Subject: Radio-controlled excavator for next year's range

Hello,

We sell radio-controlled building-site models for children from eight and want to add a crawler excavator at about 1:16. It should look and move like the real machine: drive on its tracks, swing all the way round as often as the child likes, and dig with boom, arm and bucket. When the sticks are let go, the boom must stay where it is.

It has to lift 0.1 kg in the bucket at full reach without tipping, even out over one side. Reach should be at least 360 mm from the swing axis to the teeth, and it should dig at least 50 mm below the ground it stands on. We want at least 80 mm/s on the flat and a 20 degree ramp. To sit with our trucks it may be 200 mm wide and 220 mm high to the cab roof. Keep it under 2.7 kg.

It must run for half an hour on the pack we already sell: 7.4 V, 1,500 mAh, 68 x 37 x 19 mm, taken out for charging. Our 2.4 GHz handset is supplied separately.

It will be used on carpet and in dry or damp sand. Children will also twist the body round by hand. It must pass EN 71-1, finger traps included, and EN 62115.

We have our models made under contract and expect 20,000 a year. We can pay about 45 euros each ex works, without handset, packaging or tooling. The factory is a general toy and small-appliance maker. It has or can buy in machining, die casting, sheet metal, plastics and rubber moulding, extrusion, wire and spring work, printing, plating and electronics assembly, and it buys motors and standard parts from catalogues.

Please send us a proposal.

Regards,
Product manager, model vehicles

**Design reasoning**

**What the joints have to carry**

I start with the digging gear, because its loads set everything behind it. Boom pins 259 mm apart, an arm of 122 mm and a bucket 100 mm from pin to teeth put the teeth 411 mm from the swing axis at best. With the boom lowered, the elbow stands 152 mm above ground. Arm and open bucket together reach 215 mm down from it, so the teeth get 63 mm below ground.

I allow 0.25 kg for the boom with its cylinders, 0.14 for the arm and 0.06 for the bucket. At full reach the moment at the boom's foot is (0.10 x 396 + 0.06 x 370 + 0.14 x 280 + 0.25 x 115) x 9.81 / 1000 = 1.3 N m. The arm needs about 0.4 N m and the bucket under 0.15.

A gearmotor in each joint is the obvious layout. A 20 mm spur gearmotor gives 0.45 N m, so the boom's foot would need three, and nothing in them would lock when the current stops. Small hydraulics would look right, but pump, valves and seals don't belong in a 45 euro model, and they can leak on a carpet. I choose cylinders with a screw inside: two for the boom, one each for arm and bucket.

Each has a 12 mm gearmotor of 0.015 N m turning a No. 6-32 screw in a brass nut. The lead is 0.794 mm on about 3 mm of pitch diameter, a slope of 0.084. Greased friction of about 0.15 is more than that, so the screw holds the load without a brake. At 0.42 N mm per newton, 30 N takes 12.6 N mm of the motor's 15. The boom's shortest lever is 36 mm, so its pair gives 2 x 30 x 36 = 2.2 N m against 1.3. The arm has 30 x 42, or just over 1.2 N m, and the bucket 30 x 17 = 0.5.

A 684 ball bearing between two webs takes push and pull, and the motor drives only through a loose tang. The nut is a hexagon in a hexagonal bore, so the barrel takes the thread's torque. The boom's two motors are 3 V types in series: one current gives both the same torque, and the voltage divides so that they keep in step. All four cylinders share motor size, screw, nut and rod.

The price also decides the sensing. I use no encoders. Each digging joint has two microswitches tripped by moulded cams, with a diode across each so that the motor can back out.

**Swinging without end**

The battery sits above and the track motors below. A cable would wind up, and a second pack and receiver in the chassis would mean a second charge. A six-way slip ring passes the four track leads through the middle of the swing bearing.

A fixed gear of 80 teeth stands on the pedestal, and a worm gearmotor on the deck drives a pinion of 20. That gives 0.28 x 4 = 1.1 N m, and I rate it at 1.0. On a 20 degree slope the extended boom asks for about 0.46 N m plus friction. A worm can't be turned back by hand, so a sprung ramp clutch sits between shaft and pinion. I estimate that it slips at 1.2 N m, about 3 N at the bucket.

The boom's foot lies over this gear. A 3 mm steel plate on four posts bridges it and carries the foot bracket, so the thin moulded floor doesn't have to.

**Tracks inside 200 mm**

I set the tracks 137 mm apart with belts 38 mm wide. The frames inside the belts are 34 mm wide, which leaves 103 mm between them for the chassis. Two 46 mm gearmotors fit there tail to tail with 11 mm between them, straight on the sprocket axes, so no cross gearing is needed. Over the sprocket covers the model is 180 mm wide.

Each motor gives 0.45 N m at 26 mm, or 17 N of pull. The ramp takes 4 N a side and scrubbing round on the spot about 5. A 6800 bearing carries each sprocket, so the belt's pull hardly bends the motor shaft.

Linked tracks would mean 80 links and 80 pins per model. I mould each track as one TPU loop with 40 shoes. A spring behind the idler balances the belt at 43 N, or about 21 N in each run, above the 17 N pull.

**Weight, sand and fingers**

Four stamped steel plates in the tail weigh 0.3 kg. About the outer roller flanges, 75 mm from the middle, they add 0.3 x 9.81 x 163 / 1000 = 0.48 N m, while the payload takes 0.1 x 9.81 x 336 / 1000 = 0.33. Plates from strip need no casting tool.

Sand falls from the boom onto the front of the body. The platform there runs in under the shell along its seams and ends in a kerb behind the boom. The leads leave level through a rubber comb on that kerb, which the shell squeezes. The gear cases are closed, but there are no other seals.

For fingers I use the rule that a gap which admits a 5 mm rod must also admit 12 mm. The tank is hollowed behind the near boom cylinder, and the boom's top wall stops short of the arm's heel.

**Making it**

At 20,000 a year nearly everything is moulded, and colour comes with the plastic, except on the chromed filler cap. ABS serves for shells, frames, boom, arm and barrels. Filled nylon goes where a small section carries load: foot bracket, rockers, rod eyes and sprockets. Acetal serves for rollers, slew ring and slew gear. Shell walls are mostly 2 mm with about 1 degree of draft. Boom, arm and barrels are split lengthwise so that works and wires are laid into an open half. Boom and arm are screwed from the far side; the barrels are welded ultrasonically.

The digging gear's pivots are headed 4 mm steel pins with E-clips, except at the arm cylinder's base, which hangs on moulded trunnions. Motors, bearings, switches, slip ring, speaker and screws are bought, but the motors' shafts and the slip ring's rotor are to order, so their suppliers must confirm them. One two-layer board carries receiver, controller and three double bridges, with plugs for the drives. A drive that stays at its current limit for 0.3 s runs back for a second and then rests.

The arm's and the bucket's motor leads run up the boom's back in clips, where one expects hoses, with a loop under the foot for the boom's travel. The battery and switch sockets have two and three ways, so their plugs can't be swapped.

**Putting it together, and opening it again**

The cylinders are closed first, and each track is built on its side of the chassis. The deck goes on the pedestal, followed by gear, slip ring, slew drive, weights, board, boom plate and platform. The finished boom is pinned to its bracket, then cab and shell go on, and the undercarriage is screwed up from below. The shell lifts off past the boom. A worn cylinder is unplugged and changed whole; for the arm's, the glued caps on its trunnions are prised off and the boom is opened. The pack lies in a 74 x 40 x 21 mm well under a hatch with two captive screws.

**What holds and what doesn't**

- Scale, width and cab height: met, about 1:16, 180 mm of the 200 allowed and 197 mm of 220.
- Mass: 2.3 kg by estimate; to be weighed.
- Reach and digging depth: met, 411 mm against 360 and 63 mm against 50.
- 0.1 kg at full reach: the drives have the torque. Tipping over the side is to be tested, since most masses are estimates.
- Boom stays put: met by calculation with greased threads; to be tested after wear, because the screw stops locking near a friction of 0.08.
- Endless swing: met, with a slip ring and no stop.
- Speed: met, 37 rpm at the belt's 26 mm gives about 100 mm/s, against 80.
- Ramp: the pull is there; grip is to be tested.
- Half an hour: 1.5 Ah at an estimated 2.6 A with every drive at its rating is 35 minutes; to be tested.
- Customer's pack and handset: the pack fits by size, but the customer must confirm its plug and that it may give 3 A; pairing is to be tested.
- Sand and hand twisting: to be tested.
- Finger traps: met by calculation between the tank and the near boom cylinder. With 12.4 mm to the plain barrel, the raised band on it would cut the gap to about 11.7, so the tank stands 14.4 mm off at full lift. That leaves about 13.7 at the band, enough for play in the bracket's screw holes and an end switch that trips a little late. Missed between deck and tracks: the deck's underside is 74 mm up and the shoes reach 66, which leaves 8 mm. The pedestal must grow by at least 4 mm, and the cab step be redrawn with it. The other gaps are to be probed.
- EN 71-1 otherwise, and EN 62115: to be tested.
- 45 euros: not costed; suppliers' prices and assembly times must be added up first. Open-loop drives, shared cylinder works, one-piece belts and stamped weights serve it.

Some weak spots stay open. Only the swing has a clutch, so a hard push on the boom goes into locked screws. What rods, eyes and bracket then stand must be worked out, and a slip device added if a child can exceed it. Short cylinders limit the arm to 58 degrees and the bucket to 90, less than on the real machine, so I have to ask the customer whether that will do. The shell has sharp inside corners round the battery well. A 100 g knock from the pack gives about 17 MPa there with a notch factor of 3, against 42 for ABS, but I haven't worked through the other mouldings, which must be done before release.

design.py (build123d, millimetres) builds the pieces and their assembly, and ends with product, the parts list, where each made piece names the folder of its shop programs. Its other words: bodies: what moves as one, the first standing still; joins: how the copies of a body hold; joints: a tree, each at 0 in the pose drawn; stops: copies that meet at the end of a range; loops: pins that close a linkage; couples: gears, screws, belts and cables; rolls: how it runs on the floor; springs: their two ends; cables: drawn only; order: each copy with the way it comes from, and how far; show: about six seconds of the product at work; along: threaded on before the wire is fixed; bends: pressed aside as the other moves; digs: goes into the ground; carries: the load of its use; yearly: how many are made in a year; spec: the ratings, loads, sizes and flows of such a product; drives: what moves each axis; tools: tool points with their payload. Part 1 of 4:

FILE: design.py
"""Radio-controlled crawler excavator, about 1:16. The boom points to -x; the slew axis is z."""

import math
from functools import cache

from build123d import *


# ---- Mouldings and fasteners
WALL, RIB = 2.0, 1.2
DRAFT, RIB_DRAFT = 1.0, 0.6
BOSS_D, PILOT_D, PILOT_L, CLEAR_D, HEAD_ROOM_D, TOWER_D = 5.6, 2.1, 7.5, 2.8, 5.6, 8.4  # for 2.6 tapping screws
PIN_D, PIN_BORE, PIN_LAND = 4.0, 4.2, 6.0  # pivot pins: shank, running bore, bearing length
PIN_FLOAT, PIN_END, PIN_POINT, GROOVE = 0.4, 2.0, 0.7, (3.2, 0.65)  # end float, far end, its point, and its groove for a DIN 6799 clip
FLAT_HEAD, DOME_HEAD = (6.6, 1.6, 1.1), (10.0, 3.3, 2.6)  # across, high, edge radius; the dome is as high as two blows upset
CAP_GRIP, CAP_PEG, CAP_BORE = 2.1, 3.8, 4.0  # moulded caps are glued on pegs
HOSE_D, WIRE_D, MAIN_WIRE_D, LEAD_HOLE = 1.6, 1.1, 1.4, 3.0
RIDGE, FLASH_TRAP = (0.46, 0.4), (0.6, 0.15)  # wide, high: the energy director of an ultrasonic weld, and the groove in the other half that its melt fills
SOCKET_HOLE = (10.2, 6.2)  # cut-out of a two-way panel socket

# ---- Tracks; frames and wheels are drawn in side view, z outward from the belt's middle
TRACK_Y, WHEEL_X, WHEEL_Z = 68.5, 99.5, 31.0
WHEEL_R, WHEEL_HALF, WHEEL_TEETH, DRUM_HALF = 24.5, 11.5, 16, 7.0
BELT_W, BELT_T, BELT_ARCH, GROUSER_H, SHOES = 38.0, 3.0, 4.0, 6.5, 40
LUGS, LUG_H, LUG_ROW = 55, 2.8, (7.3, 11.6)
FRAME = [(-70, 23), (74.3, 23), (74.3, 46), (-70, 46)]
FRAME_FACE = [(-70, 23), (77, 23), (77, 43), (74.3, 46), (-70, 46)]
FRAME_HALF, FRAME_PART = 17.0, 13.5
BOGIE_X, BOGIE_HALF, CARRIER_X = (-54.5, -17.5, 19.5, 56.5), 9.0, (-56.0, 0.0, 56.0)
STEP_BLOCKS = ((-47, -13), (9, 43))
ROLLER_R, ROLLER_HALF, JOURNAL_D, JOURNAL_END = 5.0, 6.8, 3.0, 15.6
ROLLER_SEAT, LONG_JOURNAL_END = 12.3, 21.0  # the inner frame's long sockets stand the rollers upright until the outer frame is on
FUNNEL = 1.0  # the upper sockets must pass the chassis cover and are shorter, so the outer frame catches those rollers' points in funnels
FRAME_SCREWS = [(-14, 33), (44, 33)]
TUB_SCREWS = [(x, 27.9) for x in (-26, 10, 54, 68)]
TUB_PEGS, TUB_PEG_HOLE = [(-36, 38), (68, 38)], 3.25
FORK_FRONT, FORK_BACK, FORK_HALF, FORK_H = -111.0, -72.5, 16.5, 26.0
FORK_RANGE = (-6.0, 2.5)  # forward it stretches the belt and takes up 1.3% of set, back it lets the belt off
TONGUE_END, TONGUE_H, TONGUE_HALF, SPRING_SEAT = -42.0, 9.0, 10.0, -22.0
FORK_GAP, FORK_WEB, FORK_FLANGE, IDLER_HUB, AXLE_END, AXLE_SEAT = 12.5, 1.7, 4.0, 12.15, 15.3, 3.94  # a steel axle from the far side ties the cheeks
# The belt (Shore 85 A, 2600 N per unit of strain) balances the spring 2.3 forward, at 43 N: each run has 21 N, against a rated pull of 17 N.
RECOIL = {"wire": 1.3, "outer": 10.5, "active_coils": 8, "free_length": 32.0, "fitted_length": SPRING_SEAT - TONGUE_END}
SPROCKET_BEARING, SPIGOT_D = (10.0, 19.0, 5.0), 23.2  # 6800, in a spigot of the inner frame at the belt's middle
SEAT_LAND = 9.0  # so much of the shaft's flats bears in the sprocket: 43 MPa at the rated torque, 65 for a moment at the current limit
TRACK_MOTOR_D, TRACK_MOTOR_FLATS, TRACK_MOTOR_L, TRACK_SHAFT_L, TRACK_MOTOR_HOLES = 20.0, 15.4, 46.0, 24.0, 15.0  # 20 mm gearmotor with a long, twice flatted shaft to order

# ---- Chassis and slew
TUB_HALF, TUB_TOP, TUB_FLOOR, TUB_FRONT = TRACK_Y - FRAME_HALF, 44.0, 23.0, -46.0
TUB = [(TUB_FRONT, TUB_TOP, 0), (-43, TUB_FLOOR, 0, 5), (88.5, TUB_FLOOR, 0), (WHEEL_X, WHEEL_Z, 12.6), (112.5, TUB_TOP, 0)]
COVER_SCREWS = [(x, s * y) for x, y in ((-36, 38), (38, 38), (78, 22)) for s in (-1, 1)]
COVER_FOOT = TUB_TOP - PILOT_L
CRADLE_Y, TRACK_SOCKET = 11.0, (24.0, 9.0, 30.5)  # ribs that hold the track motors' tails; x, y and z of their sockets
PEDESTAL_D, PEDESTAL_TOP, NECK_D, NECK_TOP, NECK_BORE = 92.0, 66.0, 60.0, 79.0, 44.0
RING_D, RING_T, SLEEVE_D, SLEW_PLAY, SLEW_LIFT = 92.0, 2.5, 64.0, 0.45, 0.3
MODULE, GEAR_TEETH, PINION_TEETH, GEAR_W, BACKLASH = 1.0, 80, 20, 6.0, 0.35
GEAR_SCREW_R, SLIP_SCREW_R, SLIP_D, SLIP_FLANGE_D, SLIP_FLANGE_T, ROTOR_D, ROTOR_FLATS, ROTOR_TOP = 26.0, 17.5, 22.0, 44.0, 2.4, 7.8, 6.0, 87.0
SLIP_BOSS_L = 5.0
PINION_AT, PINION_Z, PINION_W = (48.0, 14.0), 78.5, 7.0
PINION_GATE_R, GATE_DIMPLE = 6.9, (2.4, 0.12)  # three pin gates on the web, between the detents
CLUTCH_D, CLUTCH_CUP, CLUTCH_T, CLUTCH_RING_T, CLUTCH_WASHER_T = 9.0, (14.1, 18.0), 1.5, 1.8, 1.6
DETENT_R, DETENT_H, DETENT_ANGLE, DETENTS, CLUTCH_KEY_W, CLUTCH_KEYS = 6.7, 0.7, 35.0, 6, 4.0, 3
# 26 N seated, 30 N on the crests. With ramps, keys and washer at a friction of 0.2 the pinion slips at 0.29 N m, and the body at 1.2 N m.
CLUTCH_SPRING = {"wire": 1.1, "outer": 12.0, "active_coils": 2.5, "free_length": 13.6, "fitted_length": 7.7}
PLATE_Z, PLATE_T = 98.0, 2.0
PLATE = [(23, 35, 3), (40, -11, 4), (73, -4, 4), (73, 44, 4), (23, 44, 3)]
PLATE_SCREWS = [(28, 39.5), (68.5, 39.5), (68.5, 2), (48, -5.5)]
WORM_HOLES = [(PINION_AT[0] + x, PINION_AT[1] + y) for x in (-9, 9) for y in (-9, 24)]  # 370 worm gearmotor: M3 on 18 x 33

# ---- Deck and body
DECK = [(-58, -87.5, 3), (103, -87.5, 15), (112, 0, 300), (103, 87.5, 15), (-58, 87.5, 3)]
DECK_UNDER, DECK_FLOOR, DECK_LEDGE, DECK_TOP, DECK_LIP = 74.0, 76.0, 82.0, 84.0, 1.3
PLATFORM_TOP, SKIRT_TOP, HOOD_TOP, TANK_TOP, STACK_TOP = 95.0, 105.0, 137.0, 144.0, 154.0
SHELL_SIDE, TANK_SIDE, TANK_INNER, TANK_BACK = -86.0, -83.0, -59.0, 38.0
TANK = [(-50, 80), (-49.5, 126, 19), (-30.8, 126.3), (-30.5, TANK_TOP, 2), (TANK_BACK, TANK_TOP, 2), (TANK_BACK + 2, 80)]
STACKS = [((45, -76), 13.0), ((61, -76), 11.0)]
FILLER_AT, FILLER_Z = (10.0, -71.0), 151.0
HUMP, HUMP_TOP, HUMP_FLAT = (-24.0, 36.0), 149.5, 5.0  # the tank's top rises to the filler: from and to, high, half of its flat
FINGER_ROOM = 14.4  # from the plain barrel, whose bands stand 0.7 out
PLATFORM = [(-70, -78.5), (-51.3, -78.5), (-51.3, -58.4), (8.6, -58.4), (8.6, 20.4), (18.6, 20.4), (18.6, 95), (-70, 95)]  # where the shell parts from it, to lift off past the boom
SEAM = 0.25
KERB, KERB_TOP = (9.3, 11.3), 98.0  # the platform runs in under the hood's front wall and ends in a kerb, so that no seam looks up behind the boom
LAP, LAP_T = 2.2, 1.4  # along its other seams a ledge of the platform lies under the shell
COMB, COMB_HALF, COMB_LOW, COMB_TOP, COMB_SQUEEZE = (7.8, 12.8), 16.0, 96.0, 101.0, 0.4  # the leads leave level, through a rubber comb on the kerb that the shell presses down
COMB_LANES = {  # a notch for each core or pair: its middle from the boom's plane, the cores' size, their number
    "boom ends": ((0,), WIRE_D, 2), "boom": ((-3.6, 3.6), MAIN_WIRE_D, 2), "arm ends": ((-7.2,), WIRE_D, 2), "bucket ends": ((7.2,), WIRE_D, 2),
    "arm": ((-10.3, 10.3), MAIN_WIRE_D, 1), "bucket": ((-13, 13), MAIN_WIRE_D, 1),
}
FOOT_LOOP = [(-5, 110), (6, 116)]  # the leads to the boom lie in a loop under its foot, which pays out as it is lowered
PLATFORM_SCREWS = [((-48, 74), 85.5), ((-4, 74), 85.5)]  # place, joint height
SHELL_SCREWS = [((28, 75), 127.5), ((82, 71), 127.5), ((82, -71), 127.5), ((-3, -71), 134.5)]
WELL, WELL_FLOOR = (16.0, 90.0, -50.0, -10.0), 116.0
BAY_FRONT, BAY_SIDE, BATTERY_SOCKET = 68.0, 24.0, (79.0, 16.0)  # beside the pack: room for its plug, and for a finger to lift it
HATCH = [(12, -54, 3), (42, -54), (46, -61, 3), (94, -61, 4), (94, BAY_SIDE + 4, 4), (BAY_FRONT - 4, BAY_SIDE + 4, 3), (BAY_FRONT - 4, 1, 3), (12, 1, 3)]
HATCH_SCREWS, HATCH_T, INSERT = [(56, -4.1), (56, -55.9)], 2.4, (4.0, 4.0)  # M3 in brass inserts, as it is opened for each charge
CAPTIVE_L, CAPTIVE_GROOVE, CLIP_ROOM = 12.0, (2.3, 7.5), (6.6, 5.6)  # a clip in a groove above the thread keeps each screw in the hatch, and rises in a counterbore over the insert
PACK = (68.0, 37.0, 19.0)  # two 18650 cells
SWITCH_AT, SPEAKER_AT, SPEAKER_D = (78.0, 42.0), (-26.0, 58.0), 28.0
WEIGHT, WEIGHT_T, WEIGHT_PLATES, WEIGHT_Z = (75.0, 101.0, -62.0, 62.0), 3.0, 4, 83.0
WEIGHT_SCREWS = [(88, -45), (88, 45)]
BOARD, BOARD_Z, BOARD_T = (6.0, 70.0, -80.0, -10.5), 88.0, 1.6
BOARD_SCREWS = [(10, -76), (66, -76), (66, -18), (10, -48)]
PLUGS = {
    "bucket": (20, -20), "arm": (27, -20), "left boom": (34, -20), "right boom": (41, -20), "slew": (48, -20), "tracks": (57, -20),
    "bucket ends": (20, -14), "arm ends": (27, -14), "boom ends": (34, -14), "battery": (64, -29), "switch": (64, -39), "speaker": (18, -56),
}
SUPPLY_PITCH = 2.5  # JST XH: two ways for the battery, and three for the main switch with the middle one empty, so that their leads can't be swapped
STEP_X, STEP_Y, STEP_LOW, STEP_TOP, STEP_WIRE, STEP_BEND = (-44.0, -32.0), 82.0, 68.4, 80.0, 2.0, 3.0

# ---- Cab
CAB_NEAR, CAB_FAR, CAB_BACK, CAB_TOP, CAB_WALL = 24.0, 85.5, 8.0, 197.0, 1.8
CAB = [(-58.5, PLATFORM_TOP), (CAB_BACK, PLATFORM_TOP), (CAB_BACK - 2, CAB_TOP, 7), (-37, CAB_TOP, 12), (-63, 146, 110)]
CAB_ROOM = [(-56.7, PLATFORM_TOP - 1), (CAB_BACK - CAB_WALL, PLATFORM_TOP - 1), (CAB_BACK - 3.8, CAB_TOP - CAB_WALL, 5), (-35.5, CAB_TOP - CAB_WALL, 10), (-56, 157, 55)]
CAB_SEAM_Z = 113.5
SCREEN_Z, SIDE_WINDOW = (126.0, 187.0), [(-53, 134, 11), (-3, 132, 4), (-3.5, 188, 4), (-34, 188, 6), (-48, 166, 50)]
CAB_SCREWS, CAB_FOOT_T = [(13, 34), (13, 76), (-28, 19)], 2.6
CAB_TABS, GLASS_PEGS = [(-48, 24.9), (-14, 24.9)], [(-14, 40), (-14, 70)]
GLASS_T, GLASS_LOW = 1.2, 122.0

# ---- Pins of the digging gear (x, z) and the plane of the boom
BOOM_Y, CYLINDER_Y = -26.0, 38.3
FOOT, BOOM_BASE, BOOM_EYE = (-15.0, 130.0), (-61.0, 106.0), (-100.0, 230.5)
ELBOW, ARM_BASE, HEEL = (-254.0, 231.0), (-129.0, 270.0), (-254.5, 282.0)
WRIST, BUCKET_BASE, ROCKER_PIN, ROD_PIN, EAR_PIN = (-298.5, 117.0), (-302.5, 267.0), (-300.0, 137.0), (-338.5, 129.0), (-319.5, 92.5)
BOOM_RANGE, ARM_RANGE, BUCKET_RANGE, ROCKER_RANGE = (-18, 42), (-37, 21), (-54, 36), (-49, 26)  # where the end switches trip, 2.5 or more before a nut is home

# ---- Foot bracket
CHEEK, OUTER_CHEEK, BRACKET_T = (27.5, 30.5), (46.1, 48.6), 3.2
BRACKET_Z, BRACKET_FOOT_D = PLATFORM_TOP + 0.3, 10.0  # four feet pass through the platform and stand on the boom plate
BRACKET_FLOOR = BRACKET_Z + BRACKET_T
CHEEK_SHAPE = [(-66, BRACKET_Z, 0), (-3, BRACKET_Z, 0), (*FOOT, 7), (-29, 121, 0, 6), (-38, 121, 0, 3), (-43, 130, 0, 2), (-56, 130, 0, 3), (-65.6, 112, 0, 10)]
BRACKET_SCREWS = [(x, BOOM_Y + s * 21) for x in (-46, -10) for s in (-1, 1)]
BOOM_PLATE = [(-52, -53, 4), (4.8, -53, 3), (4.8, -41.5, 2), (-4.5, -38, 3), (-4.5, 38, 3), (4.8, 41.5, 2), (4.8, 52, 3), (-8, 52, 4), (-52, 28, 4)]
BOOM_PLATE_SCREWS, BOOM_PLATE_Z, BOOM_PLATE_T = [(0, -46.5), (0, 46.5), (-40, -23), (-40, 23)], 87.5, 3.0

# ---- Boom, from its foot pin; z outward from its seam
BOOM_HALF, BOOM_FLARE, BOOM_PART, BOOM_PANEL, FOOT_R = 18.0, 25.0, 8.0, 0.7, 14.0
BOOM = [(0, 0, FOOT_R), (-19, 56, 0), (-65.5, 130, 0, 50), (-254.5, 116.5, 0, 13), (-254.5, 87, 0, 13), (-224, 82, 0), (-79, 78.5, 0, 45)]
FLARE_FROM, FLARE_ANGLE, FLARE_LENGTH = (-19, 56), -52.0, 44.0
FOOT_BLOCK, FOOT_BLOCK_HALF = [(-27.5, 18), (-27.5, -7, 3), (-7, -9), (-7, 18)], 20.0  # in front of the foot, it shrouds the bracket's gap
FORK_LINE = [(-222, 70), (-222, 92), (-202, 112), (-202, 130)]  # the top wall ends a finger's room short of the stretched arm's heel
BOOM_SCREWS = [(-17, 24), (-42, 68), (-70, 113), (-108, 89), (-128, 115), (-165, 91), (-198, 109)]
BOOM_RIBS = [(-30, 44, 38), (-62, 86, 50), (-145, 102, 90), (-182, 100, 90)]
CLIPS = [(-190, 126), (-61, 123), (-24, 72), (1, 33)]  # the lowest stays a finger's room from the hood at full lift
CLIP_T, CLIP_HALF, CLIP_LINES, CLIP_LIFT = 4.0, 15.5, (-12.5, -8.0, 8.0, 12.5), 3.0
BOOM_LEAD_HOLE = (20, 4)  # behind the foot, for the end switches' wires

# ---- Arm, from its pivot; z outward from its seam
ARM_HALF, ARM_PART, ARM_CEILING, HUB_R, HEAD_PLATE = 14.0, 8.0, 11.5, 12.0, (8.0, 10.5)
ARM = [(0, 0, HUB_R), (5, 15, 0), (4.5, 27, 0, 4), (-14, 49, 0, 6), (-32.5, 12, 0, 10), (-57.5, -96, 0, 30), (WRIST[0] - ELBOW[0], WRIST[1] - ELBOW[1], 10.5), (-28, -107, 0, 12), (2.6, -14, 0)]
LADDER_TOP, LADDER_ANGLE, LADDER_PITCH, LADDER_RUNGS = (-17, 11), 79.0, 7.7, 12
ARM_RIBS = [((-22, -27.5), 36), ((-33.7, -69.8), 32)]  # middle and length: from wall to wall
ARM_SCREWS = [(-13, 30), (-21, -12), (-21, -44), (-37, -60)]
ARM_LEAD_HOLE = (20, 3)  # in the hub, inside the boom's fork

# ---- Bucket, from its pin; x is the way that its core draws
BUCKET_TILT, BUCKET_HALF = 33.0, 42.5
BUCKET_RIM, BUCKET_LIP, BUCKET_ROUND = (-3, -11.5), (34.5, -84), (-24, -47.5, 28)
BUCKET_BACK = [(-17, -13, 0, 2), (-21, -19, 0, 3), BUCKET_ROUND]
TOOTH, TEETH, TOOTH_W = [(14, -79.2), (16, -80.5), (34.5, -84), (47.3, -88.2), (47.6, -87.4), (36, -79.9)], 5, 7.0
STRIPS, STRIP_W = (-27, -9, 9, 27), 10.0
EAR_Z, PIN_SEAT_Z = 18.2, 19.6
ROCKER_Z, LINK_HALF, EYE_HALF, BOOM_EYE_HALF = (14.3, 16.3), 14.1, 5.0, 6.0
CAM_D, CAM_FLATS, CAM_R, CAM_END, CAM_SWITCH_ANGLE = 9.0, 7.0, 5.6, 17.0, 62.0
LOBE_H, LEVER_GAP, LEVER_TRIP, LEVER_FLAT, SWITCH_Z = 2.2, 0.5, 0.9, 0.65, 8.6  # a lobe presses its lever 0.5 past the trip before a nut is home
SWITCH_LOOP = 36.0  # each leg of the loop that links the switches of two halves
SWITCH_SET = 0.8  # each end switch slides so far either way in its seat: it is pushed until it clicks on a gauge in the pivot's bore, and glued there

# ---- Cylinders; x runs along the barrel. All four share motor size, screw, nut and rod
BARREL_R, BORE_R, HEAD_R, BARREL_L, HEAD_FROM, GLAND = 7.5, 5.1, 8.3, 101.0, 86.0, 98.5
MOTOR_D, MOTOR_FROM, MOTOR_FACE, GEARBOX_L, MOTOR_FLATS, MOTOR_TAGS = 12.0, 4.8, 28.8, 9.0, 10.0, 4.0  # N20 gear motor
MOTOR_BOSS, SUPPRESSOR = (5.0, 1.2), (9.6, 0.6)  # across, high: its rear bearing, which stands 0.4 off the pivot's boss, and the suppressor's board round that
SCREW_BEARING, WEB, WEB_BORE = (4.0, 9.0, 4.0), 2.6, 7.6  # a 684 takes push and pull, between two webs that bear on its outer ring
COLLAR_D, COLLAR_T, SCREW_WIRE, JOURNAL_L, THREAD_FROM, SCREW_L, SLOT = 5.6, 2.0, 3.98, 5.5, 7.0, 63.0, (1.2, 1.5)
SCREW_D, SCREW_PITCH, SCREW_BLANK = 3.5, round(25.4 / 32, 3), 2.98  # No. 6-32 UNC, the steepest stock thread that fits in the rod; it still locks itself
BEARING_AT = MOTOR_FACE + WEB
NUT_STOP = BEARING_AT + SCREW_BEARING[2] + WEB
NUT_FLATS, NUT_D, NUT_EDGE, NUT_L, NUT_THREAD, NUT_SOCKET, NUT_PLAY = 10.0, 11.2, 0.7, 6.0, 4.0, 6.1, 0.3  # a hexagon in a hexagonal bore, so the barrel takes the thread's torque
ROD_D, ROD_WALL, ROD_L, SPIGOT_L, TRUNNION_D = 6.0, 0.8, 59.0, 6.0, 5.0
CRIMP = [(1.6, 0), (2.3, 0.45), (3.3, 0.45), (4.0, 0)]  # the ring that holds the eye: from the rod's end, deep
LONG_SHANK, SHORT_SHANK, TRUNNION_AT, PIPE_Y, LEAD_INLET = 10.5, 6.5, 15.5, 8.7, (0.8, 4.1)
RELIEF_D, RELIEF_L, SLEEVE_L = 4.0, 7.0, 27.0  # a strain relief is moulded on each motor's lead; the bucket's is a long sleeve
RELIEF_FLANGE = (5.6, 1.5, 4.8)  # across, thick, and across the two flats that keep it from twisting the cores
SPOUT_D, SPOUT_L, THROAT_D, THROAT_L = 7.6, 3.3, 3.2, 1.2  # the barrel's halves shut on its flange in the groove of a spout
BARRELS = {  # bands, where the pipe begins, its side, where the pivot is
    "boom": ((35, 53, 71), 50.0, 1, 0.0),
    "arm": ((35, 53, 71), 8.0, -1, TRUNNION_AT),
    "bucket": ((22, 40, 58), -4.0, -1, 0.0),
}
CUT, KEEP = Mode.SUBTRACT, Mode.INTERSECT


# ---------------------------------------------------------------- sketches and features
def towards(angle, length=1.0, start=(0, 0)):
    return start[0] + length * math.cos(math.radians(angle)), start[1] + length * math.sin(math.radians(angle))


def less(point, origin):
    return point[0] - origin[0], point[1] - origin[1]


def bearing(start, end):
    return math.degrees(math.atan2(end[1] - start[1], end[0] - start[0]))


def circle_of(count, radius, first=0.0):
    return [towards(first + 360 * k / count, radius) for k in range(count)]


def rect(x0, x1, y0, y1, radius=0.0):
    return [(x0, y0, radius), (x1, y0, radius), (x1, y1, radius), (x0, y1, radius)]


def bar(middle, length, width, angle):
    return [towards(angle + 90, b * width / 2, towards(angle, a * length / 2, middle)) for a, b in ((-1, -1), (1, -1), (1, 1), (-1, 1))]


def around(*discs):
    """Corners of the outline that wraps discs (x, y, r) anticlockwise; (x, y, 0, r) is a corner with a fillet."""
    ways = [bearing(a, b) + math.degrees(math.asin((a[2] - b[2]) / math.dist(a[:2], b[:2]))) for a, b in zip(discs, discs[1:] + discs[:1])]
    corners = []
    for k, (x, y, r, *blend) in enumerate(discs):
        sweep = (ways[k] - ways[k - 1]) % 360
        parts = math.ceil(sweep / 120)
        reach = r / math.cos(math.radians(sweep / parts / 2)) if r else 0
        corners += [(*towards(ways[k - 1] - 90 + (m + 0.5) * sweep / parts, reach, (x, y)), r) for m in range(parts)] if r else [(x, y, *blend)]
    return corners


def outline(corners, inset=0.0):
    """The sketch through corners (x, y) or (x, y, fillet), drawn inset further in."""
    if sum(a[0] * b[1] - a[1] * b[0] for a, b in zip(corners, corners[1:] + corners[:1])) < 0:
        corners = corners[::-1]
    points, arcs, edges = [Vector(c[0], c[1]) for c in corners], [], []
    for k, corner in enumerate(corners):
        come, go = (points[k] - points[k - 1]).normalized(), (points[(k + 1) % len(points)] - points[k]).normalized()
        turn = math.atan2(come.cross(go).Z, come.dot(go))
        tip = points[k] + Vector(0, 0, 1).cross(come + go) * (inset / (1 + come.dot(go)))
        radius = corner[2] - inset * math.copysign(1, turn) if len(corner) > 2 and corner[2] else 0
        radius = radius if radius > 0.25 else 0
        leg = radius * math.tan(abs(turn) / 2)
        arcs.append((tip - come * leg, radius and tip + (go - come).normalized() * radius * (1 / math.cos(turn / 2) - 1), tip + go * leg))
    for (start, middle, end), following in zip(arcs, arcs[1:] + arcs[:1]):
        if (start - end).length > 1e-6:
            edges.append(Edge.make_three_point_arc(start, middle, end))
        if (end - following[0]).length > 1e-6:
            edges.append(Edge.make_line(end, following[0]))
    return Face(Wire(edges))


def prism(corners, z0, z1, taper=0.0, inset=0.0, edge=0.0, on=Plane.XY):
    """An outline extruded from z0 to z1, narrowing by its draft, its far edge rounded."""
    way = 1 if z1 > z0 else -1
    sketch = outline([(c[0], way * c[1], *c[2:]) for c in corners], inset)
    with BuildPart() as body:
        extrude(sketch, amount=abs(z1 - z0))
        if taper:
            draft(body.faces().sort_by(Axis.Z)[1:-1], Plane.XY, taper)
        if edge:
            fillet(body.faces().sort_by(Axis.Z)[-1].edges(), edge)
    return body.part.solid().moved(on.location * Location((0, 0, z0), (90 - 90 * way, 0, 0)))


def pad(corners, z0, z1, draft=DRAFT, inset=0.0, edge=0.0, on=Plane.XY, mode=Mode.ADD):
    add(prism(corners, z0, z1, draft, inset, edge, on), mode=mode)


def pads(outlines, z0, z1, draft=0.0, on=Plane.XY, mode=Mode.ADD):
    add([prism(corners, z0, z1, draft, on=on) for corners in outlines], mode=mode)


def boss(places, d, z0, z1, draft=RIB_DRAFT, edge=0.0, on=Plane.XY, mode=Mode.ADD):
    """Round pads, d across at z0 and narrowing toward z1; a small edge is a chamfer, a large one round."""
    height = abs(z1 - z0)
    body = Solid.make_cone(d / 2, d / 2 - height * math.tan(math.radians(draft)), height) if draft else Solid.make_cylinder(d / 2, height)
    if edge:
        tip = body.edges().sort_by(Axis.Z)[-1:]
        body = body.fillet(edge, tip) if edge > 1 else body.chamfer(edge, None, tip)
    add([body.moved(on.location * Location((x, y, z0), (0 if z1 > z0 else 180, 0, 0))) for x, y in places], mode=mode)


def hole(places, d, z0, z1, draft=0.0, on=Plane.XY):
    boss(places, d, z0, z1, draft, on=on, mode=CUT)


def flared(d, height, draft=RIB_DRAFT):
    """The size at the root of a pad that is d at its tip."""
    return d + 2 * height * math.tan(math.radians(draft))


def lead_in(places, d, z, way, size=0.4):
    """A chamfer at the mouth of a hole that runs from z along way."""
    hole(places, d + 2 * size, z, z + way * (size + 0.1), 45)


def turned(corners, axis=Axis.Z, arc=360, mode=Mode.ADD):
    """A profile (radius, z) revolved about z, or (x, radius) about x."""
    revolve(outline(corners).moved(Plane.XZ.location if axis == Axis.Z else Location()), axis, arc, mode=mode)


def pilots(places, mouth, end):
    """Cored holes for the tapping screws."""
    hole(places, PILOT_D + 0.08, mouth, end, RIB_DRAFT)


def pin_bores(places, inside, face):
    """Bores that bear next to the outer face."""
    relief = flared(PIN_BORE + 0.2, face - PIN_LAND - inside)
    hole(places, flared(PIN_BORE, PIN_LAND + 1), face + 1, face - PIN_LAND, RIB_DRAFT)
    hole(places, relief, inside, face - PIN_LAND, RIB_DRAFT)
    lead_in(places, flared(PIN_BORE, PIN_LAND), face, -1)
    lead_in(places, relief, inside, 1)


def eye_bores(places, inside, face):
    """Short bores for a pin, with a lead-in at each mouth."""
    hole(places, PIN_BORE, inside - 1, face + 1)
    lead_in(places, PIN_BORE, face, -1)
    lead_in(places, PIN_BORE, inside, 1)


def side_lead_in(places, face):
    """Lead-ins of bores along y, in the two faces that stand so far from the middle."""
    for side in (-1, 1):
        hole(places, PIN_BORE + 1.2, side * (face + 0.1), side * (face - 0.6), 45, on=SIDE)


def weld_ridge(middle):
    """Across the energy director, which stands under z = 0. It is drawn as moulded: its tip melts, and fills the trap."""
    return [(middle - RIDGE[0] / 2, 0), (middle, -RIDGE[1]), (middle + RIDGE[0] / 2, 0)]


def hexagon(flats):
    """With two corners on the x axis."""
    return circle_of(6, flats / math.sqrt(3))


def flatted(d, z0, z1, flats):
    """A round shaft with flats at the given x."""
    with BuildPart() as shaft:
        boss(ORIGIN, d, z0, z1, 0)
        pads([rect(x, math.copysign(d, x), -d, d) for x in flats], z0, z1, mode=CUT)
    return shaft.part


def flatted_core(d, flats, mouth, end):
    """A drafted core pin with two flats; d and flats are its sizes at the end."""
    half = flared(flats, abs(end - mouth)) / 2
    with BuildPart() as core:
        boss(ORIGIN, flared(d, abs(end - mouth)), mouth, end)
        pad(rect(-half, half, -d, d), mouth, end, RIB_DRAFT, mode=KEEP)
    return core.part


def shaft_seat(d, flats, mouth, end):
    """The room for a shaft with two flats: a straight land at the end, and drafted from there to the mouth."""
    step = end + math.copysign(SEAT_LAND, mouth - end)
    with BuildPart() as seat:
        add([flatted(d, step, end, [-flats / 2, flats / 2]), flatted_core(d, flats, mouth, step)])
    return seat.part


def rim_place(corners, near):
    """The point of an outline nearest to near, and the way that it faces."""
    point = outline(corners).outer_wire().distance_to_with_closest_points(Vector(*near))[1]
    return (point.X, point.Y), bearing((point.X, point.Y), near)


def radial(point, angle):
    """A plane at point whose z runs along angle, and whose y is the piece's z."""
    return Plane((*point, 0), x_dir=(*towards(angle + 90), 0), z_dir=(*towards(angle), 0))


ORIGIN = [(0, 0)]
SIDE = Plane.XZ  # side view: x, z; its normal is -y
FRONT = Plane.YZ  # front view: y, z; its normal is +x


# ---------------------------------------------------------------- tracks
ARCH_R = (WHEEL_X**2 + BELT_ARCH**2) / (2 * BELT_ARCH)
ROLLERS = [(x + s * BOGIE_HALF, GROUSER_H + ROLLER_R + 0.02) for x in BOGIE_X for s in (-1, 1)]
CARRIERS = [(x, WHEEL_Z + BELT_ARCH - ARCH_R + math.sqrt((ARCH_R + WHEEL_R - ROLLER_R - 0.02) ** 2 - x * x)) for x in CARRIER_X]


def belt_path(radius):
    """The loop at that radius from the wheels' axles, from the back of the sprocket over the top."""
    leave = math.degrees(math.acos(WHEEL_X / ARCH_R))
    rear, front = (lambda a: towards(a, radius, (WHEEL_X, 0))), (lambda a: towards(180 - a, radius, (-WHEEL_X, 0)))
    return Wire([
        Edge.make_three_point_arc(rear(0), rear(45), rear(leave)),
        Edge.make_three_point_arc(rear(leave), (0, radius + BELT_ARCH), front(leave)),
        Edge.make_three_point_arc(front(leave), front(0), front(-90)),
        Edge.make_line(front(-90), rear(-90)),
        Edge.make_three_point_arc(rear(-90), rear(-45), rear(0)),
    ])


BELT_PATH = belt_path(WHEEL_R + BELT_T / 2)


def on_belt(run, height):
    at = run / BELT_PATH.length % 1
    point = BELT_PATH.position_at(at) + BELT_PATH.tangent_at(at).cross(Vector(0, 0, 1)) * (height - BELT_T / 2)
    return point.X, point.Y


def lug_row(side):
    """The two rows of guide lugs are staggered, so that the mould draws between them."""
    lug = [(-2.2, 0.5), (-1.2, -LUG_H), (1.2, -LUG_H), (2.2, 0.5)]
    return [[on_belt((k + side / 4) * BELT_PATH.length / LUGS + run, h) for run, h in lug] for k in range(LUGS)]


def make_track_belt():
    shoe = [(0, BELT_T), (1.0, BELT_T), (1.6, GROUSER_H), (3.2, GROUSER_H), (5.0, BELT_T + 1.6), (9.0, BELT_T + 0.8), (13.2, BELT_T + 0.6)]
    with BuildPart() as belt:
        pad([on_belt(k * BELT_PATH.length / SHOES + run, h) for k in range(SHOES) for run, h in shoe], -BELT_W / 2, BELT_W / 2, 0)
        extrude(Face(belt_path(WHEEL_R)), amount=BELT_W, both=True, mode=CUT)
        for side in (-1, 1):
            pads(lug_row(side), side * LUG_ROW[0], side * LUG_ROW[1])
    return belt.part


def lug_pockets(side):
    """Notches in a wheel's rim for one row of the belt's lugs."""
    notch = [(21.1, -1.5), (25, -3.2), (25, 3.2), (21.1, 1.5)]
    add([prism(notch, side * (WHEEL_HALF + 0.1), side * DRUM_HALF, RIB_DRAFT).rotate(Axis.Z, 360 * (k + side / 4) / WHEEL_TEETH) for k in range(WHEEL_TEETH)], mode=CUT)


def make_sprocket():
    seat, foot, (bore, _, width) = TRACK_SHAFT_L - FRAME_HALF, 0.5 - FRAME_PART, SPROCKET_BEARING
    with BuildPart() as wheel:
        for side in (-1, 1):
            boss(ORIGIN, 2 * WHEEL_R, 0, side * WHEEL_HALF)
        boss(ORIGIN, 35, WHEEL_HALF, 16, 3, edge=1)  # travel motor's flange
        boss(ORIGIN, 28, 16, 21.5, 3, edge=1.2)  # and its cover
        for d, z0, z1 in ((44.6, -WHEEL_HALF, 5), (38.4, 5, 9.5), (30.5, 9.5, 14), (23.5, 14, 17.8)):
            hole(ORIGIN, d, z0, z1, DRAFT)
        boss(ORIGIN, 14.4, 17.8, seat)
        boss(ORIGIN, bore + 2.4, seat, width / 2)  # shoulder and seat for the bearing's inner ring
        boss(ORIGIN, bore + 0.04, width / 2, -width / 2 - 0.8, edge=0.6)
        boss(ORIGIN, 8.6, -width / 2, foot)
        hole(ORIGIN, 17, 21.5, 19.8, 20)
        hole(ORIGIN, 10.6, 19.8, seat + WALL, DRAFT)
        hole(circle_of(8, 16.2, 22.5), 2.4, 16.1, 14.9)  # bolt pockets
        add(shaft_seat(4.1, 3.1, foot, seat), mode=CUT)  # 4 mm shaft, 3 across its two flats
        lead_in(ORIGIN, 4.4, foot, 1)
        hole(ORIGIN, 2.2, seat, seat + WALL)
        for side in (-1, 1):
            lug_pockets(side)
    return wheel.part


def make_idler_half():
    face, seam = 10.0, WHEEL_R - 1.1
    sections = weld_ridge(seam), rect(seam - FLASH_TRAP[0] / 2, seam + FLASH_TRAP[0] / 2, -FLASH_TRAP[1], 0)
    ridge, trap = (Solid.revolve(outline(section).moved(SIDE.location), 170, Axis.Z).rotate(Axis.Z, -85) for section in sections)
    with BuildPart() as half:
        boss(ORIGIN, 2 * WHEEL_R, 0, WHEEL_HALF)
        hole(ORIGIN, 44.6, 0, 5, DRAFT)
        hole(ORIGIN, 38.4, 5, face - WALL, DRAFT)
        hole(ORIGIN, 37, WHEEL_HALF, face, 25)
        turned([(13.6, face), (15.4, face), (15, WHEEL_HALF - 0.3), (14, WHEEL_HALF - 0.3)])
        boss(ORIGIN, 9, face, IDLER_HUB, 10, edge=0.4)
        boss(ORIGIN, 8.4, face - WALL, 0)
        pin_bores(ORIGIN, 0, IDLER_HUB)  # greased
        hole(circle_of(4, 10.5, 45), 3.4, face - WALL, face)
        boss([(10.5, 0), (-10.5, 0)], 5, face - WALL, 0)  # a peg and a socket, so that one half fits another
        hole([(-10.5, 0)], 2.6, 0, 7)
        lead_in([(-10.5, 0)], 2.6, 0, 1, 0.3)
        boss([(10.5, 0)], 2.4, 0, -2.5, 0, edge=0.3)
        hole([(10.5, 0)], 2.2, face, WALL, RIB_DRAFT)
        lug_pockets(1)
        add(ridge)
        add(trap.rotate(Axis.Y, 180), mode=CUT)
    return half.part


def make_idler_axle():
    """Its head is sunk in the far cheek, and its knurled end pressed into the near one."""
    d, h, edge = FLAT_HEAD
    end = h - FORK_HALF - AXLE_END
    with BuildPart() as axle:
        turned([(0, h), (d / 2, h, edge), (d / 2, 0), (PIN_D / 2, 0), (PIN_D / 2, end + 0.4), (PIN_D / 2 - 0.4, end), (0, end)])
    return axle.part


def spool(inner_end, chamfers):
    """Its two flanges run between the belt's lugs; the longer journal is the inner one."""
    with BuildPart() as roller:
        for side, end, chamfer_ in zip((-1, 1), (inner_end, JOURNAL_END), chamfers):
            boss(ORIGIN, 2 * ROLLER_R, side * (ROLLER_HALF - 2.8), side * ROLLER_HALF, 0)
            boss(ORIGIN, 3.9, 0, side * (ROLLER_SEAT - 0.3), 0)
            boss(ORIGIN, JOURNAL_D, side * (ROLLER_SEAT - 0.3), side * end, 0, edge=chamfer_)
    return roller.part


def make_roller():
    return spool(LONG_JOURNAL_END, (0.6, 0.6))


def make_carrier_roller():
    return spool(FRAME_HALF - 0.1, (0.3, FUNNEL))


def fork_gap():
    """The room for the idler, open to the front; the web behind it has a flange above and below."""
    with BuildPart() as gap:
        pad(rect(-FORK_H, FORK_H, -FORK_GAP, FORK_GAP), FORK_FRONT - 2, FORK_BACK - FORK_WEB, RIB_DRAFT, on=FRONT)
        pads([rect(y, math.copysign(FORK_H + 1, y), -FORK_HALF, FORK_HALF) for y in (2.5 - FORK_H / 2, FORK_H / 2 - 0.5)], FORK_BACK, FORK_BACK - FORK_FLANGE, DRAFT, on=FRONT, mode=CUT)
    return gap.part


def make_idler_fork():
    """x as on the track, y up from the axle."""
    low, high, axle = -FORK_H / 2, FORK_H / 2, [(-WHEEL_X, 0)]
    tongue, collar = TONGUE_H / 2, FRAME[0][0] + WALL - FORK_RANGE[0]
    with BuildPart() as fork:
        for side in (-1, 1):
            pad(rect(FORK_FRONT, FORK_BACK, low + 0.5, high + 1.5, 1.6), 0, side * FORK_HALF, RIB_DRAFT, edge=1)
            pad([(FORK_BACK - 1, -tongue), (TONGUE_END, -tongue), (TONGUE_END, tongue), (FORK_BACK - 1, tongue)], 0, side * TONGUE_HALF, RIB_DRAFT)
            pad(rect(collar, collar + 2.4, -tongue, tongue), 0, side * (TONGUE_HALF + 4), RIB_DRAFT, inset=0.02)  # stops behind the frame's front wall
            pads([rect(x0, x1, 1.8 - tongue, tongue - 1.8, 1) for x0, x1 in ((FORK_BACK + 0.2, collar - 0.2), (collar + 2.6, TONGUE_END - WALL))], side * TONGUE_HALF, side * 1, DRAFT, mode=CUT)
            pad(rect(-105, -93, 2.5, 8.5, 2.9), side * FORK_HALF, side * (FORK_HALF - 0.7), 0, mode=CUT)  # grease pocket
            pads([rect(x, x + 1, low + 2, low + 7) for x in (-104, -101.5, -87, -84.5)], side * (FORK_HALF - 0.1), side * (FORK_HALF + 0.5))
            pads([rect(x, x + 1.4, low + 2, high) for x in (FORK_FRONT + 1.5, FORK_BACK - 2.9)], side * (FORK_HALF - 0.1), side * (FORK_HALF + 0.5))  # beads along both ends
        boss(ORIGIN, 4.4, TONGUE_END - 0.5, TONGUE_END + 4, 5, on=FRONT)
        add(fork_gap(), mode=CUT)
        hole(axle, FLAT_HEAD[0] + 0.4, -FORK_HALF, FLAT_HEAD[1] - FORK_HALF)
        hole(axle, PIN_D + 0.1, -FORK_HALF, 0)
        hole(axle, AXLE_SEAT, 0, AXLE_END + 0.2)
        lead_in(axle, PIN_D + 0.1, FLAT_HEAD[1] - FORK_HALF, 1, 0.3)
    return fork.part


def screw_bosses(places, ceiling):
    """Bosses that take the screws of the other half; their tips enter its towers as spigots."""
    boss(places, flared(BOSS_D, PILOT_L), ceiling + 0.1, ceiling - PILOT_L, edge=0.3)
    pilots(places, ceiling - PILOT_L, ceiling)


def screw_seat(ceiling):
    """How far beyond the seam the head of such a screw bears."""
    return ceiling - PILOT_L - WALL


def screw_towers(places, ceiling, face):
    """Towers from the outer face across the seam, which sink the screws' heads."""
    seat = -screw_seat(ceiling)
    boss(places, flared(TOWER_D, ceiling - seat), ceiling + 0.1, seat - WALL - 1)
    hole(places, flared(HEAD_ROOM_D, face - seat), face, seat, RIB_DRAFT)
    hole(places, CLEAR_D, seat, seat - WALL)
    hole(places, BOSS_D + 0.2, seat - WALL, seat - WALL - 1)


@cache
def track_frame(outer):
    """Half a track frame, open toward z = 0."""
    ceiling, plate = FRAME_HALF - WALL, FRAME_PART + WALL
    front, top, low = FRAME[0][0], FRAME[-1][1], FRAME[0][1]
    guide, cradle, axle, (_, race, width) = TONGUE_END + FORK_RANGE[0] - 3, SPRING_SEAT - 12, [(WHEEL_X, WHEEL_Z)], SPROCKET_BEARING
    sockets = [(ROLLERS, JOURNAL_END, 0.5), (CARRIERS, JOURNAL_END, FUNNEL)] if outer else [(ROLLERS, LONG_JOURNAL_END, 0.5), (CARRIERS, FRAME_HALF, 0.3)]  # places, end, lead-in
    motor_screws = [(WHEEL_X + s * TRACK_MOTOR_HOLES / 2, WHEEL_Z) for s in (-1, 1)]
    with BuildPart() as frame:
        pad(FRAME, FRAME_PART, 0, RIB_DRAFT)
        pad(FRAME_FACE, FRAME_PART, FRAME_HALF, edge=0.8)
        for x in BOGIE_X:
            z = ROLLERS[0][1]
            pad(around((x - BOGIE_HALF, z, 4.6), (x, z - 1.5, 0, 3), (x + BOGIE_HALF, z, 4.6), (x + 7.5, low + 1, 0), (x - 7.5, low + 1, 0)), FRAME_PART, plate, 0)
            pads([bar((x + s * 7.4, 18), 11, 1.6, 90 + s * 17) for s in (-1, 1)], plate, plate + 0.8)
            pad(bar((x, 20), 13, 1.4, 0), plate, plate + 0.5, 0)  # cross bar
        for x, z in CARRIERS:
            pad(around((x, z, 4.6), (x - 4.6, top + 3.5, 0, 1), (x - 8, top + 3, 0, 1.5), (x - 10, top - 1, 0), (x + 10, top - 1, 0), (x + 8, top + 3, 0, 1.5), (x + 4.6, top + 3.5, 0, 1)), FRAME_PART, plate + 0.5, 0)
        for x0, x1 in STEP_BLOCKS:
            pad([(x0 + 2, top - 1), (x1, top - 1), (x1, top + 8.5, 1.5), (x0, top + 8.5, 1.5)], FRAME_PART, plate - 0.4, 0)
            pad([(x1 - 15, top + 0.5), (x1 - 3, top + 0.5), (x1 - 8, top + 7)], plate - 0.4, plate + 0.3, 0)
            pad(rect(x1 - 18.5, x1 - 17.2, top + 0.5, top + 8), plate - 0.4, plate + 0.3, 0)  # rib
            pad(rect(x0 + 2, x1 - 6, top + 8.3, top + 10.5, 0.6), FRAME_PART, plate + 0.3, 0)  # tread
        for places, end, _ in sockets:
            boss(places, 6.4, FRAME_PART, end if end == FRAME_HALF else end + 1.3, 3 if outer else DRAFT, edge=0.6)
        if not outer:  # the track motor's flange
            pad(around((WHEEL_X, WHEEL_Z, SPIGOT_D / 2 + 0.6), (76, 41.5, 0), (76, low + 1.5, 0)), FRAME_PART, FRAME_HALF)
        pad(FRAME, 0, ceiling, inset=WALL - 0.1, mode=CUT)
        for places, end, mouth in sockets:
            bore = flared(JOURNAL_D + 0.2, end - ROLLER_SEAT, 0.5)
            boss(places, max(5.4, 4.4 + 2 * mouth), FRAME_PART, ROLLER_SEAT)
            hole(places, bore, ROLLER_SEAT, end + 0.2, 0.5)
            lead_in(places, bore, ROLLER_SEAT, 1, mouth)
        # guide and cradle for the fork and its spring
        for x in (guide, cradle):
            pad(rect(x, x + 1.5, low + 1, top - 1), ceiling + 0.1, 0, RIB_DRAFT)
        pad(rect(front - 1, guide + 3, WHEEL_Z - TONGUE_H / 2 - 0.2, WHEEL_Z + TONGUE_H / 2 + 0.2), 0, TONGUE_HALF + 0.2, RIB_DRAFT, mode=CUT)
        hole([(WHEEL_Z, 0)], RECOIL["outer"] + 0.5, cradle - 1, cradle + 3, on=FRONT)
        if outer:
            screw_towers(FRAME_SCREWS, ceiling, FRAME_HALF)
            pad([(-62, 25.5), (70, 25.5), (70, 27), (66, 37), (-60, 37, 3)], FRAME_HALF, FRAME_HALF - 0.5, 0, mode=CUT)
            boss([(-60 + 9 * k, 39.2) for k in range(15)] + [(-64.5, 32)], 1.5, FRAME_HALF, FRAME_HALF + 0.5, 15)  # rivets
            pad(rect(front + 0.9, front + 2.6, low + 1, top - 1), FRAME_HALF, FRAME_HALF + 0.6, 0)
        else:
            screw_bosses(FRAME_SCREWS, ceiling)
            hole(TUB_SCREWS, CLEAR_D, ceiling, FRAME_HALF)
            boss(TUB_PEGS, 3, FRAME_HALF, FRAME_HALF + 2, 0, edge=0.4)
            # the spring's whole seat lies in this half, so that it stays put until the other is on
            pad(rect(SPRING_SEAT - 0.15, SPRING_SEAT + 2.5, low + 1, top - 1), ceiling + 0.1, 0, RIB_DRAFT)
            pad(rect(SPRING_SEAT + 0.01, SPRING_SEAT + 2.34, low + WALL + 0.4, top - WALL - 0.4), 0, -RECOIL["outer"] / 2, RIB_DRAFT)
            # the spigot for the sprocket's bearing, notched for the motor's screws
            boss(axle, flared(SPIGOT_D, FRAME_PART + width / 2), FRAME_PART, -width / 2)
            hole(axle, race + 0.3, -width / 2, width / 2, RIB_DRAFT)
            boss([towards(a, race / 2 + 0.96, axle[0]) for a in range(30, 360, 60)], 2, width / 2, 0.4 - width / 2, 0, edge=0.4)  # crush ribs take up the moulding's scatter
            lead_in(axle, race + 0.3, -width / 2, 1, 0.3)
            hole(axle, race - 1.6, width / 2, FRAME_PART, RIB_DRAFT)
            hole(motor_screws, flared(5.3, FRAME_PART + width / 2), -width / 2, FRAME_PART, RIB_DRAFT)
            hole(axle, 7.2, FRAME_PART, FRAME_HALF, RIB_DRAFT)
            hole(motor_screws, 2.7, FRAME_PART, FRAME_HALF)
    return frame.part


def other_hand(part):
    with BuildPart() as twin:
        add(part)
        mirror(about=Plane.XY, mode=Mode.REPLACE)
    return twin.part


def make_outer_frame_left():
    return track_frame(True)


def make_outer_frame_right():
    return other_hand(track_frame(True))


def make_inner_frame_left():
    return other_hand(track_frame(False))


def make_inner_frame_right():
    return track_frame(False)

# ---------------------------------------------------------------- chassis and slew
def make_chassis_tub():
    floor, inner, flat, (socket_x, socket_y, socket_z) = TUB_FLOOR + WALL, TUB_HALF - WALL, TRACK_MOTOR_FLATS / 2, TRACK_SOCKET
    with BuildPart() as room:
        pad(around((TUB_FRONT - 0.3, TUB_TOP + 2.1, 0), *TUB[1:-1], (TUB[-1][0] + 0.06, TUB_TOP + 2.1, 0)), -inner - 1, inner + 1, 0, inset=WALL, on=SIDE)
        pad(rect(-60, 130, -inner, inner), TUB_TOP + 1, 10, mode=KEEP)
        for side in (-1, 1):
            pads([around((x, z, 2.9), (x - 3.1, floor - 1, 0), (x + 3.1, floor - 1, 0)) for x, z in TUB_SCREWS], side * TUB_HALF, side * (TUB_HALF - 9), on=SIDE, mode=CUT)
        boss(COVER_SCREWS, flared(TOWER_D, 12), floor - 1, COVER_FOOT + 1, mode=CUT)
        pads([rect(x, x + RIB + 0.2, -TUB_HALF, TUB_HALF) for x in (-16, socket_x + 0.3, 61)], floor - 1, floor + 6, RIB_DRAFT, mode=CUT)
        # a wall with a notch for each track motor's socket, and two jaws on the flats of each motor's tail
        pad(rect(socket_x - 0.05, socket_x + WALL + 0.05, -socket_y - 9, socket_y + 9), floor - 1, socket_z + 4, RIB_DRAFT, mode=CUT)
        pads([bar((socket_x + 1, s * socket_y), 4, SOCKET_HOLE[0] + 0.1, 0) for s in (-1, 1)], socket_z + 4, socket_z - SOCKET_HOLE[1] / 2, RIB_DRAFT)
        jaw = [(flat, -1), (flat + 8, -1), (flat + 8, 1.4), (flat + 0.8, 1.4), (flat, 0.4)]
        pads([[(WHEEL_X + k * x, s * (CRADLE_Y + y)) for x, y in jaw] for k in (-1, 1) for s in (-1, 1)], WHEEL_Z - 11, WHEEL_Z + 5, RIB_DRAFT, mode=CUT)
    with BuildPart() as tub:
        pad(around(*TUB), -TUB_HALF, TUB_HALF, 0, on=SIDE)
        add(room.part, mode=CUT)
        hole(COVER_SCREWS, flared(HEAD_ROOM_D, 11), TUB_FLOOR - 1, COVER_FOOT - 2, RIB_DRAFT)
        hole(COVER_SCREWS, CLEAR_D, COVER_FOOT - 2, COVER_FOOT)
        hole(COVER_SCREWS, BOSS_D + 0.2, COVER_FOOT, COVER_FOOT + 1)
        for side in (-1, 1):
            hole(TUB_SCREWS, PILOT_D, side * TUB_HALF, side * (TUB_HALF - PILOT_L), on=SIDE)
            hole(TUB_PEGS, TUB_PEG_HOLE, side * TUB_HALF, side * (inner - 1), on=SIDE)
            hole([(WHEEL_X, WHEEL_Z)], TRACK_MOTOR_D + 0.4, side * TUB_HALF, side * (inner - 1), on=SIDE)
    return tub.part


def make_chassis_cover():
    top, skirt, inner = TUB_TOP + 2.4, COVER_FOOT + 1.3, TUB_HALF - WALL - 0.5
    with BuildPart() as cover:
        pad(rect(TUB_FRONT - 2, TUB[-1][0], -TUB_HALF + 0.2, TUB_HALF - 0.2, 2), TUB_TOP, top, edge=0.8)
        boss(ORIGIN, PEDESTAL_D, top, PEDESTAL_TOP, DRAFT, edge=0.5)
        boss(ORIGIN, NECK_D, PEDESTAL_TOP, NECK_TOP, edge=0.5)
        # a skirt and ribs lead the boom's moment to the screws and the tub's walls
        boss(ORIGIN, PEDESTAL_D, TUB_TOP, skirt)
        pad([(-60, -33), (-20, -11), (-20, 11), (-60, 33)], skirt - 1, TUB_TOP, RIB_DRAFT, mode=CUT)
        across = [bar((x, 0), 2 * inner, RIB + 0.4, 90) for x, y in COVER_SCREWS if y > 0 and x > 0]
        along = [rect(COVER_SCREWS[0][0] if abs(y) > 30 else 30, 87, y - 0.8, y + 0.8) for y in (-38, -22, 0, 22, 38)]
        pads(across + along, TUB_TOP, skirt, RIB_DRAFT)
        pads([rect(86, 108, y - 0.7, y + 0.7) for y in (-38, -22, 0, 22, 38)], TUB_TOP, TUB_TOP - 2.6, RIB_DRAFT)
        hole(ORIGIN, PEDESTAL_D - 2 * WALL - 0.2, skirt, PEDESTAL_TOP - WALL, DRAFT)
        hole(ORIGIN, NECK_D - 2 * WALL, PEDESTAL_TOP - WALL, NECK_TOP - WALL, RIB_DRAFT)
        for angle in range(0, 360, 45):  # gussets under the thrust face
            pad(bar(towards(angle, 36.5), 16, 1.5, angle), PEDESTAL_TOP - 1, PEDESTAL_TOP - 12, RIB_DRAFT)
        hole(ORIGIN, NECK_BORE, NECK_TOP - WALL, NECK_TOP)
        lead_in(ORIGIN, NECK_BORE, NECK_TOP, -1)
        boss(circle_of(4, GEAR_SCREW_R, 45), BOSS_D, NECK_TOP - 1, NECK_TOP - 8)
        pilots(circle_of(4, GEAR_SCREW_R, 45), NECK_TOP, NECK_TOP - 8)
        boss(COVER_SCREWS, flared(BOSS_D, PILOT_L), TUB_TOP, COVER_FOOT, edge=0.3)
        pilots(COVER_SCREWS, COVER_FOOT, TUB_TOP)
    return cover.part


def make_slew_ring():
    with BuildPart() as ring:
        boss(ORIGIN, RING_D, 0, RING_T, edge=0.5)
        boss(ORIGIN, SLEEVE_D, RING_T, DECK_FLOOR - PEDESTAL_TOP, edge=0.4)
        pads([bar(towards(a, SLEEVE_D / 2 + 0.5), 3, 4, a) for a in (0, 180)], RING_T, RING_T + 2.5)  # keys in the deck
        hole(ORIGIN, NECK_D + SLEW_PLAY, 0, DECK_FLOOR - PEDESTAL_TOP, RIB_DRAFT)
        lead_in(ORIGIN, NECK_D + SLEW_PLAY, 0, 1)
    return ring.part


def gear_sketch(teeth, first):
    """Involute teeth of 20 degrees; the first stands at that angle."""
    pitch_r = MODULE * teeth / 2
    base_r, root_r, tip_r = pitch_r * math.cos(math.radians(20)), pitch_r - 1.25 * MODULE, pitch_r + MODULE
    involute = lambda r: math.degrees(math.tan(math.acos(base_r / r)) - math.acos(base_r / r))
    half = lambda r: 90 / teeth - math.degrees(BACKLASH / 4 / pitch_r) + involute(pitch_r) - involute(max(r, base_r))
    edges = []
    for k in range(teeth):
        middle = first + 360 * k / teeth
        rise, fall = ([towards(middle + s * half(r), r) for r in (root_r, pitch_r, tip_r)] for s in (-1, 1))
        edges += [Edge.make_three_point_arc(*rise), Edge.make_line(rise[2], fall[2]), Edge.make_three_point_arc(*fall[::-1])]
        edges.append(Edge.make_line(fall[0], towards(middle + 360 / teeth - half(root_r), root_r)))
    return Face(Wire(edges))


MESH_ANGLE = bearing((0, 0), PINION_AT)
PINION_GATES = circle_of(3, PINION_GATE_R)


def make_slew_gear():
    """Fixed on the neck; its rim also holds the deck down."""
    slip_screws = circle_of(3, SLIP_SCREW_R)
    with BuildPart() as gear:
        extrude(gear_sketch(GEAR_TEETH, MESH_ANGLE), amount=GEAR_W)
        hole(ORIGIN, 73, GEAR_W, WALL, DRAFT)
        pads([bar(towards(a + s * 12, 30.2), 14, RIB + 0.3, a + s * 12) for a in range(45, 360, 90) for s in (-1, 1)], WALL, GEAR_W - 0.4, RIB_DRAFT)  # from the rim to beside each screw
        turned([(NECK_BORE / 2 - 1.7, 0), (NECK_BORE / 2 - 1.6, -2), (NECK_BORE / 2 - 0.5, -2), (NECK_BORE / 2 - 0.16, -1.6), (NECK_BORE / 2 - 0.16, 0)])
        boss(slip_screws, BOSS_D + 0.3, 0, -SLIP_BOSS_L)
        hole(slip_screws, PILOT_D, -SLIP_BOSS_L, WALL)
        hole(circle_of(4, GEAR_SCREW_R, 45), CLEAR_D, 0, WALL)
        hole(ORIGIN, SLIP_D + 1, 0, WALL)
    return gear.part


def detents(z, play, mode):
    """Ramps under the face at z, which let the pinion slip when the body is twisted by hand."""
    root = 0.3 + (DETENT_H + 0.3) / math.tan(math.radians(DETENT_ANGLE)) + play
    ramp = [(-root, z + 0.3), (root, z + 0.3), (0.3, z - DETENT_H - play), (-0.3, z - DETENT_H - play)]
    add([prism(ramp, CLUTCH_D / 2 - 0.3, DETENT_R + play, on=radial((0, 0), 360 * (k + 0.5) / DETENTS)) for k in range(DETENTS)], mode=mode)


def clutch_keys(width, reach):
    return [bar(towards(360 * k / CLUTCH_KEYS, (reach + DETENT_R - 0.8) / 2), reach - DETENT_R + 0.8, width, 360 * k / CLUTCH_KEYS) for k in range(CLUTCH_KEYS)]


def make_slew_pinion():
    """Runs on the hub's sleeve and stands on a washer; it stays in mesh when the clutch slips."""
    with BuildPart() as pinion:
        extrude(gear_sketch(PINION_TEETH, MESH_ANGLE + 180 + 180 / PINION_TEETH), amount=PINION_W)
        hole(ORIGIN, 14.6, 0, PINION_W - 3.2, DRAFT)
        boss(ORIGIN, 11.8, PINION_W - 3.2, CLUTCH_WASHER_T, DRAFT)
        detents(PINION_W, 0.04, CUT)
        for at in PINION_GATES:  # each gate's scar lies in a dimple, under the clutch's face
            hole([at], GATE_DIMPLE[0], PINION_W, PINION_W - GATE_DIMPLE[1])
        hole(ORIGIN, CLUTCH_D + 0.2, 0, PINION_W)
    return pinion.part


def make_clutch_ring():
    """The spring presses its ramps into the pinion; its keys slide in the hub's cup, far out, where they drag least."""
    with BuildPart() as ring:
        boss(ORIGIN, CLUTCH_CUP[0] - 0.4, 0, CLUTCH_RING_T, 0)
        pads(clutch_keys(CLUTCH_KEY_W, CLUTCH_CUP[1] / 2 - 0.3), 0, CLUTCH_RING_T)
        detents(0, 0, Mode.ADD)
        hole(ORIGIN, CLUTCH_D + 0.2, -DETENT_H, CLUTCH_RING_T)
    return ring.part


def make_clutch_hub():
    """z = 0 on its top face, and runs down: a sleeve for ring and pinion, and a slotted cup round the spring."""
    rim, grip = CLUTCH_T + CLUTCH_SPRING["fitted_length"] + CLUTCH_RING_T - 0.2, 10.0
    length = rim + PINION_W - CLUTCH_WASHER_T
    with BuildPart() as hub:
        boss(ORIGIN, CLUTCH_CUP[1], 0, rim)
        hole(ORIGIN, flared(CLUTCH_CUP[0] - 0.1, rim - CLUTCH_T), rim, CLUTCH_T, RIB_DRAFT)
        pads(clutch_keys(CLUTCH_KEY_W + 0.3, CLUTCH_CUP[1]), rim, CLUTCH_T, RIB_DRAFT, mode=CUT)
        boss(ORIGIN, CLUTCH_D, CLUTCH_T, length, edge=0.3)
        add([flatted_core(6.1, 5.1, mouth, grip / 2) for mouth in (0, grip)], mode=CUT)  # 6 mm shaft, 5 across its two flats
        hole(ORIGIN, 6.5, length, grip, RIB_DRAFT)
        lead_in(ORIGIN, 6.2, 0, 1, 0.3)
    return hub.part


def coil_spring(spring):
    with BuildPart() as coil:
        boss(ORIGIN, spring["outer"], 0, spring["fitted_length"], 0)
        hole(ORIGIN, spring["outer"] - 2 * spring["wire"], 0, spring["fitted_length"])
    return coil.part


def make_recoil_spring():
    return coil_spring(RECOIL)


def make_clutch_spring():
    return coil_spring(CLUTCH_SPRING)


PLATE_HOLES = [(PINION_AT, 13.0), *((at, 3.2) for at in WORM_HOLES), *((at, CLEAR_D) for at in PLATE_SCREWS)]
WEIGHT_HOLES = [(at, 3.2) for at in WEIGHT_SCREWS]
BOOM_PLATE_HOLES = [(CAB_SCREWS[2], 7.5), *((at, 3.2) for at in BOOM_PLATE_SCREWS)]


def stamping(corners, holes, thickness):
    with BuildPart() as plate:
        pad(corners, 0, thickness, 0)
        for at, d in holes:
            hole([at], d, 0, thickness)
    return plate.part


def make_motor_plate():
    return stamping(PLATE, PLATE_HOLES, PLATE_T)
